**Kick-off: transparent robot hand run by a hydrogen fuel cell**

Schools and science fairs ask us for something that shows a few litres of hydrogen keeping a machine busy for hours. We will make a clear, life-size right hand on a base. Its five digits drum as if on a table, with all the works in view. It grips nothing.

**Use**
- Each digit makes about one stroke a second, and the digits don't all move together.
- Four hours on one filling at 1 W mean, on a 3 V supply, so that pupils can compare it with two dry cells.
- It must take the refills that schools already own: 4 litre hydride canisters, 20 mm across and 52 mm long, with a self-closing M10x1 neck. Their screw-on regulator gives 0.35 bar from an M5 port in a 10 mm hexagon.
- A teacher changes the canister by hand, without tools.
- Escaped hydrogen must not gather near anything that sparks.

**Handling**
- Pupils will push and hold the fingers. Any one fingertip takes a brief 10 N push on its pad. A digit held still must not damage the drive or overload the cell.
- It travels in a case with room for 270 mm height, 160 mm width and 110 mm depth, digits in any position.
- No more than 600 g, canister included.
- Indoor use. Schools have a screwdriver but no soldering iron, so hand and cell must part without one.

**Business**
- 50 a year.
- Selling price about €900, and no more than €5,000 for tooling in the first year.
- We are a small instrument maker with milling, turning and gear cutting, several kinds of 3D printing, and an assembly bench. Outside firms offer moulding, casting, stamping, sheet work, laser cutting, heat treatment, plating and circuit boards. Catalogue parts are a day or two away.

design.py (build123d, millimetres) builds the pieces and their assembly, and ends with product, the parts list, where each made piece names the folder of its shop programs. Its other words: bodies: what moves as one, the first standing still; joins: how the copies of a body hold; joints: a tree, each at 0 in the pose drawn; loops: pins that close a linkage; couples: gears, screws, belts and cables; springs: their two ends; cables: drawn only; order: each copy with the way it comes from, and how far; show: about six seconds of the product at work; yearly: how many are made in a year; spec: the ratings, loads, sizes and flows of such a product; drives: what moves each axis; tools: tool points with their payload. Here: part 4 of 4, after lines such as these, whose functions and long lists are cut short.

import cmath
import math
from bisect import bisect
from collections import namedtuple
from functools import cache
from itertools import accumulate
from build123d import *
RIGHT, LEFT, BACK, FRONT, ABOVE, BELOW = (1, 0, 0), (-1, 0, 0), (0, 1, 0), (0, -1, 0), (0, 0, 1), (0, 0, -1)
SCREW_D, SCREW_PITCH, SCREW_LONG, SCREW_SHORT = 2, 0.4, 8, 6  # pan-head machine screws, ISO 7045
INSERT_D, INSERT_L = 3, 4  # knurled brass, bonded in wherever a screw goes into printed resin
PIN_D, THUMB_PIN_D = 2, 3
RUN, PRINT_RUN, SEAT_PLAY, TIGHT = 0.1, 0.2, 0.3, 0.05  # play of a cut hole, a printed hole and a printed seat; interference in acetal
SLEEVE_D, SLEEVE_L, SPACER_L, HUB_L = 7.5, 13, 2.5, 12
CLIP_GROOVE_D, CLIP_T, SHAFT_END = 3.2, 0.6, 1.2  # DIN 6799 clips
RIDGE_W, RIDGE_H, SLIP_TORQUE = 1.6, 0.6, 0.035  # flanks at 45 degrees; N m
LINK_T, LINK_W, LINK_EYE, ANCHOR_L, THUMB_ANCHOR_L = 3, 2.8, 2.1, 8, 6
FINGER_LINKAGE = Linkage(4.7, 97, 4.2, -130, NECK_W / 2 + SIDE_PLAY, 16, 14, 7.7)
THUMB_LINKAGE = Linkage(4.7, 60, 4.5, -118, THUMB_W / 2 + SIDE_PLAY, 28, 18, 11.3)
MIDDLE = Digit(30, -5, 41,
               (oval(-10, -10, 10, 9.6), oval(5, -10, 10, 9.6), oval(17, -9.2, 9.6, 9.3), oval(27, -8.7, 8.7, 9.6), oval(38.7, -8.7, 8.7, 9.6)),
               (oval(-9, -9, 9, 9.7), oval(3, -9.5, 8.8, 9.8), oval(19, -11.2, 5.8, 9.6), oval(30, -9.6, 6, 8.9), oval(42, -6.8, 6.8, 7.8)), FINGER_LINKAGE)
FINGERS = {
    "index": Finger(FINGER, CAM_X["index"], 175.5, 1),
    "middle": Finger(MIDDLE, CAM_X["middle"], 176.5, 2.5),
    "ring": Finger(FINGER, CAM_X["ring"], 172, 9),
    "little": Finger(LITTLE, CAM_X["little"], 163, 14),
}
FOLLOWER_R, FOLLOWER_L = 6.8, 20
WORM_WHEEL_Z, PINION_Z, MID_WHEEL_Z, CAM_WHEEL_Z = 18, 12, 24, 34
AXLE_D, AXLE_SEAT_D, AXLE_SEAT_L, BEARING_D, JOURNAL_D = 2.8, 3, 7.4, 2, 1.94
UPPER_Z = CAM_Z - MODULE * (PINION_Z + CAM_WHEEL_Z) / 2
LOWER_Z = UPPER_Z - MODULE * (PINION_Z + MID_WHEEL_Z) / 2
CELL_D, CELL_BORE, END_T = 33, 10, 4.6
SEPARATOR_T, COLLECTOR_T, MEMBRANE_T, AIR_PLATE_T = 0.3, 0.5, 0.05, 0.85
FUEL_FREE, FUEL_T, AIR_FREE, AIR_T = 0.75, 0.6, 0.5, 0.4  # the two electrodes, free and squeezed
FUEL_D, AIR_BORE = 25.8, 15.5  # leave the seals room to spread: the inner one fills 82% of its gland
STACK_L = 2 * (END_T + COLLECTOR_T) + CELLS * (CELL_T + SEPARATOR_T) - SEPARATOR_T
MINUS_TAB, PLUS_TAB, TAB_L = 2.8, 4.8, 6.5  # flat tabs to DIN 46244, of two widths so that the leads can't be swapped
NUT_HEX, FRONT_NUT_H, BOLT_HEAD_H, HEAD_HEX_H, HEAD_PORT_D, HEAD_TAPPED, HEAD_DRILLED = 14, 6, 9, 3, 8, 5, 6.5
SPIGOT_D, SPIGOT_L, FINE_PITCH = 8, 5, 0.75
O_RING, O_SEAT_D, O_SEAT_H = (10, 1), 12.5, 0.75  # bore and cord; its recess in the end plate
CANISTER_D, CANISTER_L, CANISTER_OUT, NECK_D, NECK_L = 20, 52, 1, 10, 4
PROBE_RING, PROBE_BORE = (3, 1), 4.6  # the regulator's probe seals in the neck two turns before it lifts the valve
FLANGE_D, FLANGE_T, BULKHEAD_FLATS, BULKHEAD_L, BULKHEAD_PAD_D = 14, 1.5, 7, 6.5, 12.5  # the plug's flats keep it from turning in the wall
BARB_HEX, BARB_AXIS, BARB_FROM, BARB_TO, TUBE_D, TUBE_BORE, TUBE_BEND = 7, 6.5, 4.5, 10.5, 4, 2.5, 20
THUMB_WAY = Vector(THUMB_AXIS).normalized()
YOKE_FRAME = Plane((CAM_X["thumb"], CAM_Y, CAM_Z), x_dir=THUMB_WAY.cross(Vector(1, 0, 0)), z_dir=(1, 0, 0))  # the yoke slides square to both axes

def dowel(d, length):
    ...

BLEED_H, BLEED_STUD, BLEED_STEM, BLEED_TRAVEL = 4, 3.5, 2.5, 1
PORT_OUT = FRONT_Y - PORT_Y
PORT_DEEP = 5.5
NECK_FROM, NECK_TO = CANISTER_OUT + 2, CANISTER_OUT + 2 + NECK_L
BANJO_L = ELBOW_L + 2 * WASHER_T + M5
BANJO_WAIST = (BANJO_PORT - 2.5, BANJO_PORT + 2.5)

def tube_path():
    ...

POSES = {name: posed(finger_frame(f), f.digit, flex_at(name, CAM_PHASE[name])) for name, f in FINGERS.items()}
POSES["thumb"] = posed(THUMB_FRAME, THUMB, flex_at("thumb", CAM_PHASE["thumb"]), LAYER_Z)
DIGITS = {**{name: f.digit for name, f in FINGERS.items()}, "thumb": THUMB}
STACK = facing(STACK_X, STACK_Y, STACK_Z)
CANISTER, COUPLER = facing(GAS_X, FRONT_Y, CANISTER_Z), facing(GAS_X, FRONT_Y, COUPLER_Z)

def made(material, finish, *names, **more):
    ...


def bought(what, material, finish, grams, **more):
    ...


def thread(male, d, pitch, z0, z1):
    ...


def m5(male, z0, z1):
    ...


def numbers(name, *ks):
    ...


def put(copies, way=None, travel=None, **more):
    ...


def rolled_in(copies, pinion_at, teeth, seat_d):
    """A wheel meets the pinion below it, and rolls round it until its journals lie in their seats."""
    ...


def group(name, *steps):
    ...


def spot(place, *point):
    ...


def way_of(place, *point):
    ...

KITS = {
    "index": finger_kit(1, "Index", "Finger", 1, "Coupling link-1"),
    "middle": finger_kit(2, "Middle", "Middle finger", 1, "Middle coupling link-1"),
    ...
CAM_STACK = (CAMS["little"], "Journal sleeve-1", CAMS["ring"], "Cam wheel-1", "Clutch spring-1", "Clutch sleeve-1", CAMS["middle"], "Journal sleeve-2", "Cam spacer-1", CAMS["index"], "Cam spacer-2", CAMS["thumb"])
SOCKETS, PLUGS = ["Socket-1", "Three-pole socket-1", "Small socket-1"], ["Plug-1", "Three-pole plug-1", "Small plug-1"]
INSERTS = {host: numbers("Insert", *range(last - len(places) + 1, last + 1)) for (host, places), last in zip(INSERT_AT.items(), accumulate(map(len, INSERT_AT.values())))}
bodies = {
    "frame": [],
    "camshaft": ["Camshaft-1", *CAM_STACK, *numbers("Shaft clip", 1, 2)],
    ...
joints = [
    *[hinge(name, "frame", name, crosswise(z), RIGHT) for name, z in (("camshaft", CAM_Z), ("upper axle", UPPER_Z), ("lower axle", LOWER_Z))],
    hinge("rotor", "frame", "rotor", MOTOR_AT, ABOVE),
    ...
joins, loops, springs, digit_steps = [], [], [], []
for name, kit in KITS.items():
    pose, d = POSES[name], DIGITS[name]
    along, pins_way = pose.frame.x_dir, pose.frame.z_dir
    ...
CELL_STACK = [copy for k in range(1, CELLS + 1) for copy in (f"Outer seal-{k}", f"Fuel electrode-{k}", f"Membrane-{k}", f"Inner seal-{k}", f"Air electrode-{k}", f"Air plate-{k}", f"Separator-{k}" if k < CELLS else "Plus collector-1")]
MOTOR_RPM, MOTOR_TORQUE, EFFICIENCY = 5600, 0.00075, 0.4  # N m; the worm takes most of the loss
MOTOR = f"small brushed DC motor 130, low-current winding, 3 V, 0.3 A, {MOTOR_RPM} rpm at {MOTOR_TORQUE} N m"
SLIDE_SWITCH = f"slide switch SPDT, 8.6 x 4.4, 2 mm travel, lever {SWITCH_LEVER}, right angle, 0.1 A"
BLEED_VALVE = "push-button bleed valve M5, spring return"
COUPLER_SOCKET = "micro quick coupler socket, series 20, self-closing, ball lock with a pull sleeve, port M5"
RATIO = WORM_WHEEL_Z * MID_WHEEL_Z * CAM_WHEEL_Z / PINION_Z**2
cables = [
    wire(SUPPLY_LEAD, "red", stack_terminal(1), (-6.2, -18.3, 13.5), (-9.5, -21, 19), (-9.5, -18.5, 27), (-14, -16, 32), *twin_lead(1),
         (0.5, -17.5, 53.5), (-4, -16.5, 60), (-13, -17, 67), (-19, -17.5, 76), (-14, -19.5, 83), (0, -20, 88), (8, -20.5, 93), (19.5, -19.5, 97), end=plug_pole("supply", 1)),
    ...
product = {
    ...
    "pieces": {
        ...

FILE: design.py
        **made("rubber EPDM", "black rubber", "Outer seal", "Inner seal", "End gasket"),  # they meet only hydrogen, air and water
        **made("brass C360", "nickel", "Elbow", "Regulator elbow", "Nipple"),
        **made("brass C360", "nickel", "Banjo bolt", threads=[m5(True, -BANJO_WAIST[1], -BANJO_L)]),
        **made("FR4", "#8a5420 plastic", "Circuit board"),
        "Long screw": {"bought": f"ISO7045 M{SCREW_D}x{SCREW_LONG}"},
        "Short screw": {"bought": f"ISO7045 M{SCREW_D}x{SCREW_SHORT}"},
        "Insert": {"bought": f"INSERT M{SCREW_D}x{INSERT_L}"},
        **{name: bought(f"hardened dowel pin {d} m6 x {length}, steel, ISO 8734", "hardened steel, 60 HRC", "ground steel", round(0.00785 * dowel(d, length).volume, 2)) for name, d, length in (
            ("Knuckle pin", PIN_D, FINGER_LINKAGE.knuckle_pin), ("Joint pin", PIN_D, FINGER_LINKAGE.joint_pin), ("Crank pin", PIN_D, FINGER_LINKAGE.joint_pin), ("Anchor pin", PIN_D, ANCHOR_L),
            ("Thumb pivot pin", THUMB_PIN_D, THUMB_LINKAGE.knuckle_pin), ("Thumb joint pin", PIN_D, THUMB_LINKAGE.joint_pin), ("Thumb anchor pin", PIN_D, THUMB_ANCHOR_L), ("Follower pin", THUMB_PIN_D, FOLLOWER_L))},
        "Shaft clip": {"bought": f"DIN6799 {CLIP_GROOVE_D}"},
        **{name: {"bought": f"ORING {inside}x{cord}", "material": "rubber EPDM"} for name, (inside, cord) in (("O-ring", O_RING), ("Probe ring", PROBE_RING))},
        "Motor": bought(MOTOR, "steel", "zinc steel", 16.6),
        "Motor shaft": bought(MOTOR, "steel", "steel", 0.3),
        "Socket": bought("JST PH socket S2B-PH-K, 2 poles, 2 A", "PA6", "#e8e0c8 plastic", 0.2),
        "Plug": bought("JST PH plug PHR-2, keyed, 2 poles, 2 A", "PA6", "#e8e0c8 plastic", 0.1),
        "Three-pole socket": bought("JST PH socket S3B-PH-K, 3 poles, 2 A", "PA6", "#e8e0c8 plastic", 0.25),
        "Three-pole plug": bought("JST PH plug PHR-3, keyed, 3 poles, 2 A", "PA6", "#e8e0c8 plastic", 0.15),
        "Small socket": bought("Molex PicoBlade socket 53048-0210, 2 poles, 1 A", "PA6", "#e8e0c8 plastic", 0.08),
        "Small plug": bought("Molex PicoBlade plug 51021-0200, keyed, 2 poles, 1 A", "PA6", "#e8e0c8 plastic", 0.04),
        "Switch": bought(SLIDE_SWITCH, "zinc steel", "zinc steel", 0.4),
        "Switch lever": bought(SLIDE_SWITCH, "acetal (POM)", "black plastic", 0.04),
        **{name: bought(f"push-on crimp terminal {tab} x {COLLECTOR_T}, DIN 46247, tinned", "phosphor bronze", "nickel", grams) for name, tab, grams in (("Minus terminal", MINUS_TAB, 0.3), ("Plus terminal", PLUS_TAB, 0.5))},
        "Sounder": bought("mylar sounder, 28 across and 5 deep, 32 ohm, 0.25 W", "steel", "blackened steel", 5.5),
        "Membrane": bought("catalyst-coated PFSA fuel cell membrane 0.05, die cut, 0.6 V 0.5 A a cell", "PFSA", "black", 0.08),
        "Fuel electrode": bought(f"gas diffusion carbon paper {FUEL_FREE}, two plies, fitted at {FUEL_T}, die cut {FUEL_D}", "carbon paper", "black", 0.12),
        "Air electrode": bought(f"gas diffusion carbon paper {AIR_FREE}, fitted at {AIR_T}, die cut {CELL_D}", "carbon paper", "black", 0.12),
        "Air plate": bought(f"rigid porous carbon plate {AIR_PLATE_T}, 70% open, die cut {CELL_D}", "carbon paper", "dark grey", 0.35),
        "Panel nut": bought("thin panel nut M8x0.75, hexagon 10, 2 thick, brass", "brass", "nickel", 0.7, threads=[thread(False, SPIGOT_D, FINE_PITCH, 0, 2)]),
        "Bleed valve": bought(BLEED_VALVE, "brass", "nickel", 2, threads=[m5(True, 0, -BLEED_STUD)]),
        "Bleed stem": bought(BLEED_VALVE, "brass", "nickel", 0.4),
        "Canister": bought("metal hydride hydrogen canister 4 NL, 0.5 MPa, 20 x 52, self-closing neck M10x1", "aluminium", "#3f72a8 paint", 52, threads=[thread(True, NECK_D, 1, NECK_FROM, NECK_TO)]),
        "Regulator": bought("screw-on hydrogen pressure regulator with valve probe, 0.035 MPa, inlet M10x1, outlet M5 in a hexagon of 10", "brass", "nickel", 13,
                            threads=[thread(False, NECK_D, 1, NECK_FROM, NECK_TO + 0.5), m5(False, PORT_OUT, PORT_OUT - PORT_DEEP)]),
        "Coupler plug": bought("micro quick coupler plug, series 20, bulkhead M8x0.75 with flats, barb for 4 mm tube", "brass", "nickel", 5.5, threads=[thread(True, SPIGOT_D, FINE_PITCH, 0, -BULKHEAD_L)]),
        "Coupler socket": bought(COUPLER_SOCKET, "brass", "nickel", 7, threads=[m5(False, PORT_OUT, PORT_OUT - PORT_DEEP)]),
        "Coupler sleeve": bought(COUPLER_SOCKET, "brass", "nickel", 2.7),
        "Sealing washer": bought("sealing washer for M5 gas fittings, 8 x 5.1 x 0.5", "PA6", "black plastic", 0.02),
        "Barb elbow": bought("miniature barb elbow M5, 4 mm tube, swivelling", "brass", "nickel", 3.5, threads=[m5(True, 0, -BLEED_STUD)]),
        "Gas tube": bought(f"polyurethane tube {TUBE_D} x {TUBE_BORE}, {sum(edge.length for edge in tube_path().edges()):.0f} long", "TPU", "#d8c090 plastic", 0.65, tube=TUBE_D, flexible=True),
    },
    "bodies": bodies,
    "joins": [*joins, ["Worm-1", "Motor shaft-1", "glue"], ["Worm wheel-1", "Pinion shaft-1", "press"], ["Middle wheel-1", "Pinion shaft-2", "press"],
              *[["Nipple-1", copy, "solder"] for copy in ("Elbow-1", "Regulator elbow-1")],  # silver-brazed by torch
              ["Banjo bolt-1", "Coupler socket-1", "glue"], ["Banjo bolt-2", "Regulator-1", "glue"],  # thread lock
              *[[copy, host, "glue"] for host, copies in INSERTS.items() for copy in copies],
              *[[f"{pole} terminal-1", f"{pole} collector-1", "press"] for pole in ("Minus", "Plus")],
              *[[copy, "Circuit board-1", "solder"] for copy in ("Switch-1", *SOCKETS)],
              *[[plug, socket, "press"] for plug, socket in zip(PLUGS, SOCKETS)],  # they hold by their contacts and a friction lock, and come out by hand
              *[["Gas tube-1", copy, "press"] for copy in ("Coupler plug-1", "Barb elbow-1")]],  # the stems have barbs
    "joints": joints,
    "loops": loops,
    "springs": springs,
    "couples": [
        {"follows": "upper axle", "drive": "camshaft", "ratio": -CAM_WHEEL_Z / PINION_Z, "between": ["Pinion shaft-2", "Cam wheel-1"]},
        {"follows": "lower axle", "drive": "upper axle", "ratio": -MID_WHEEL_Z / PINION_Z, "between": ["Pinion shaft-1", "Middle wheel-1"]},
        {"follows": "rotor", "drive": "lower axle", "ratio": WORM_WHEEL_Z, "between": ["Worm-1", "Worm wheel-1"]},
    ],
    "drives": [{"joint": "camshaft", "by": ["Motor-1", "Motor shaft-1"], "rated": round(MOTOR_TORQUE * RATIO * EFFICIENCY, 2), "peak": SLIP_TORQUE, "speed": round(6 * MOTOR_RPM / RATIO), "brake": False}],  # the motor drives it through the three meshes above, and the clutch sets the peak
    "tools": [{"on": KITS["middle"].tip[0], "at": spot(POSES["middle"].tip, MIDDLE.outer[-1][0] - 1, 0, 0), "payload_kg": 0}],  # the fingers move freely, and carry nothing
    "cables": cables,
    "order": [
        group("motor", put(["Motor-1", "Motor shaft-1"]), put("Worm-1", ABOVE, 12)),
        group("lower axle", put("Pinion shaft-1"), put("Worm wheel-1", LEFT, 20)),
        group("upper axle", put("Pinion shaft-2"), put("Middle wheel-1", RIGHT, 20)),
        *digit_steps,
        group("camshaft", put("Camshaft-1"), put("Shaft clip-1", BELOW, 8), *[put(copy, RIGHT, 90) for copy in CAM_STACK], put("Shaft clip-2", BELOW, 8)),
        group("drive", put("Drive case front-1"), put("@motor", BACK, 25), put("@lower axle", BACK, 25), rolled_in("@upper axle", LOWER_Z, MID_WHEEL_Z, BEARING_D), rolled_in("@camshaft", UPPER_Z, CAM_WHEEL_Z, SLEEVE_D + RUN),
              put("Drive case back-1", BACK, 15), put(numbers("Long screw", 8, 9, 10, 11), FRONT, 20)),
        group("board", put("Circuit board-1"), put(SOCKETS, RIGHT, 10), put(["Switch-1", "Switch lever-1"], RIGHT, 10)),
        group("wrist", put("Wrist plate-1"), put(INSERTS["Wrist plate-1"], BELOW, 6)),
        group("palm", put("Palm shell-1"), put(INSERTS["Palm shell-1"], THUMB_WAY, 30)),
        group("hand", put("Back shell-1"), put(INSERTS["Back shell-1"], FRONT, 12), put("@wrist", FRONT, 40), put("Thumb yoke-1", path=[tuple(11.5 * YOKE_FRAME.x_dir), (0, -30, 0)]),
              put("@drive", FRONT, 35), put(numbers("Long screw", 6, 7), FRONT, 25), *[put(f"@{name}", FRONT, 35) for name in FINGERS], put("@board", FRONT, 35), put(PLUGS, FRONT, 10),
              put("Sounder-1", FRONT, 30), put("@palm", FRONT, 60), put([*numbers("Long screw", 1, 2, 3, 4, 5), "Short screw-1"], FRONT, 35),
              put("@thumb", THUMB_WAY, 45), put("Thumb cover-1", THUMB_WAY, 30), put(numbers("Short screw", 2, 3), THUMB_WAY, 25)),
        group("rear plate", put("End plate-1"), put("O-ring-1", BACK, 5)),
        group("stack", put("Tie bolt-1"), *[put(copy, FRONT, 30) for copy in ("Manifold-1", "@rear plate", "End gasket-1", "Minus collector-1", *CELL_STACK, "End gasket-2", "End plate-2", "O-ring-2", "Front nut-1")],
              put("Sealing washer-5", BACK, 5), put("Barb elbow-1", BACK, 8)),
        group("regulator", put("Regulator-1"), put("Probe ring-1", BACK, 8)),
        group("bridge", put("Nipple-1"), put("Elbow-1", ABOVE, 8), put("Regulator elbow-1", BELOW, 8)),
        # The canister goes on last, when the line is shut from the regulator to the socket's valve
        group("gas pack", put("@bridge"), put("Sealing washer-2", BACK, 8), put("@regulator", BACK, 8), put(numbers("Sealing washer", 3, 4), FRONT, 5), put(numbers("Banjo bolt", 1, 2), FRONT, 20),
              put("Sealing washer-1", BACK, 8), put(["Coupler socket-1", "Coupler sleeve-1"], BACK, 8), put("Canister-1", BACK, 10)),
        put("Base box-1"),
        put(INSERTS["Base box-1"], BELOW, 8),
        put("Coupler plug-1", FRONT, 15),
        put("Panel nut-2", path=[(0, 12, 0), (22, 0, 0), (0, 0, -45)]),
        put("Gas tube-1", BELOW, 45),  # on the plug; its other end is pushed on once the stack is in
        put("@hand", ABOVE, 10),
        put(numbers("Short screw", 4, 5, 6, 7), BELOW, 55),
        put("@stack", path=[(0, 5.3, 0), (-1.5, 0, 0), (0, 0, -45)]),
        put("Panel nut-1", FRONT, 8),
        put("Sealing washer-6", FRONT, 5),
        put(["Bleed valve-1", "Bleed stem-1"], FRONT, 8),
        put(["Minus terminal-1", "Plus terminal-1"], BELOW, 35),
        put("Base lid-1", BELOW, 10),
        put(numbers("Short screw", 8, 9), BELOW, 10),
        put("@gas pack", FRONT, 60),
    ],
    "show": [{"move": {"camshaft": 1080}, "seconds": 6, "steady": True}],
    "spec": {
        "grams": 420,
        "size": [None, None, 235],
        "volts": 3, "watts": 1, "run_hours": 4,
        "loads": [{"on": KITS[name].tip[0], "newtons": 10, "way": tuple(way_of(pose.tip, 0, -1, 0)), "at": spot(pose.tip, DIGITS[name].outer[-1][0] - 4, 0, 0)} for name, pose in POSES.items()],
        "flows": [{"of": "hydrogen", "bar": 0.35, "in": spot(CANISTER), "out": spot(STACK, 0, 0, STACK_L + FRONT_NUT_H), "bore": 1}],
    },
}
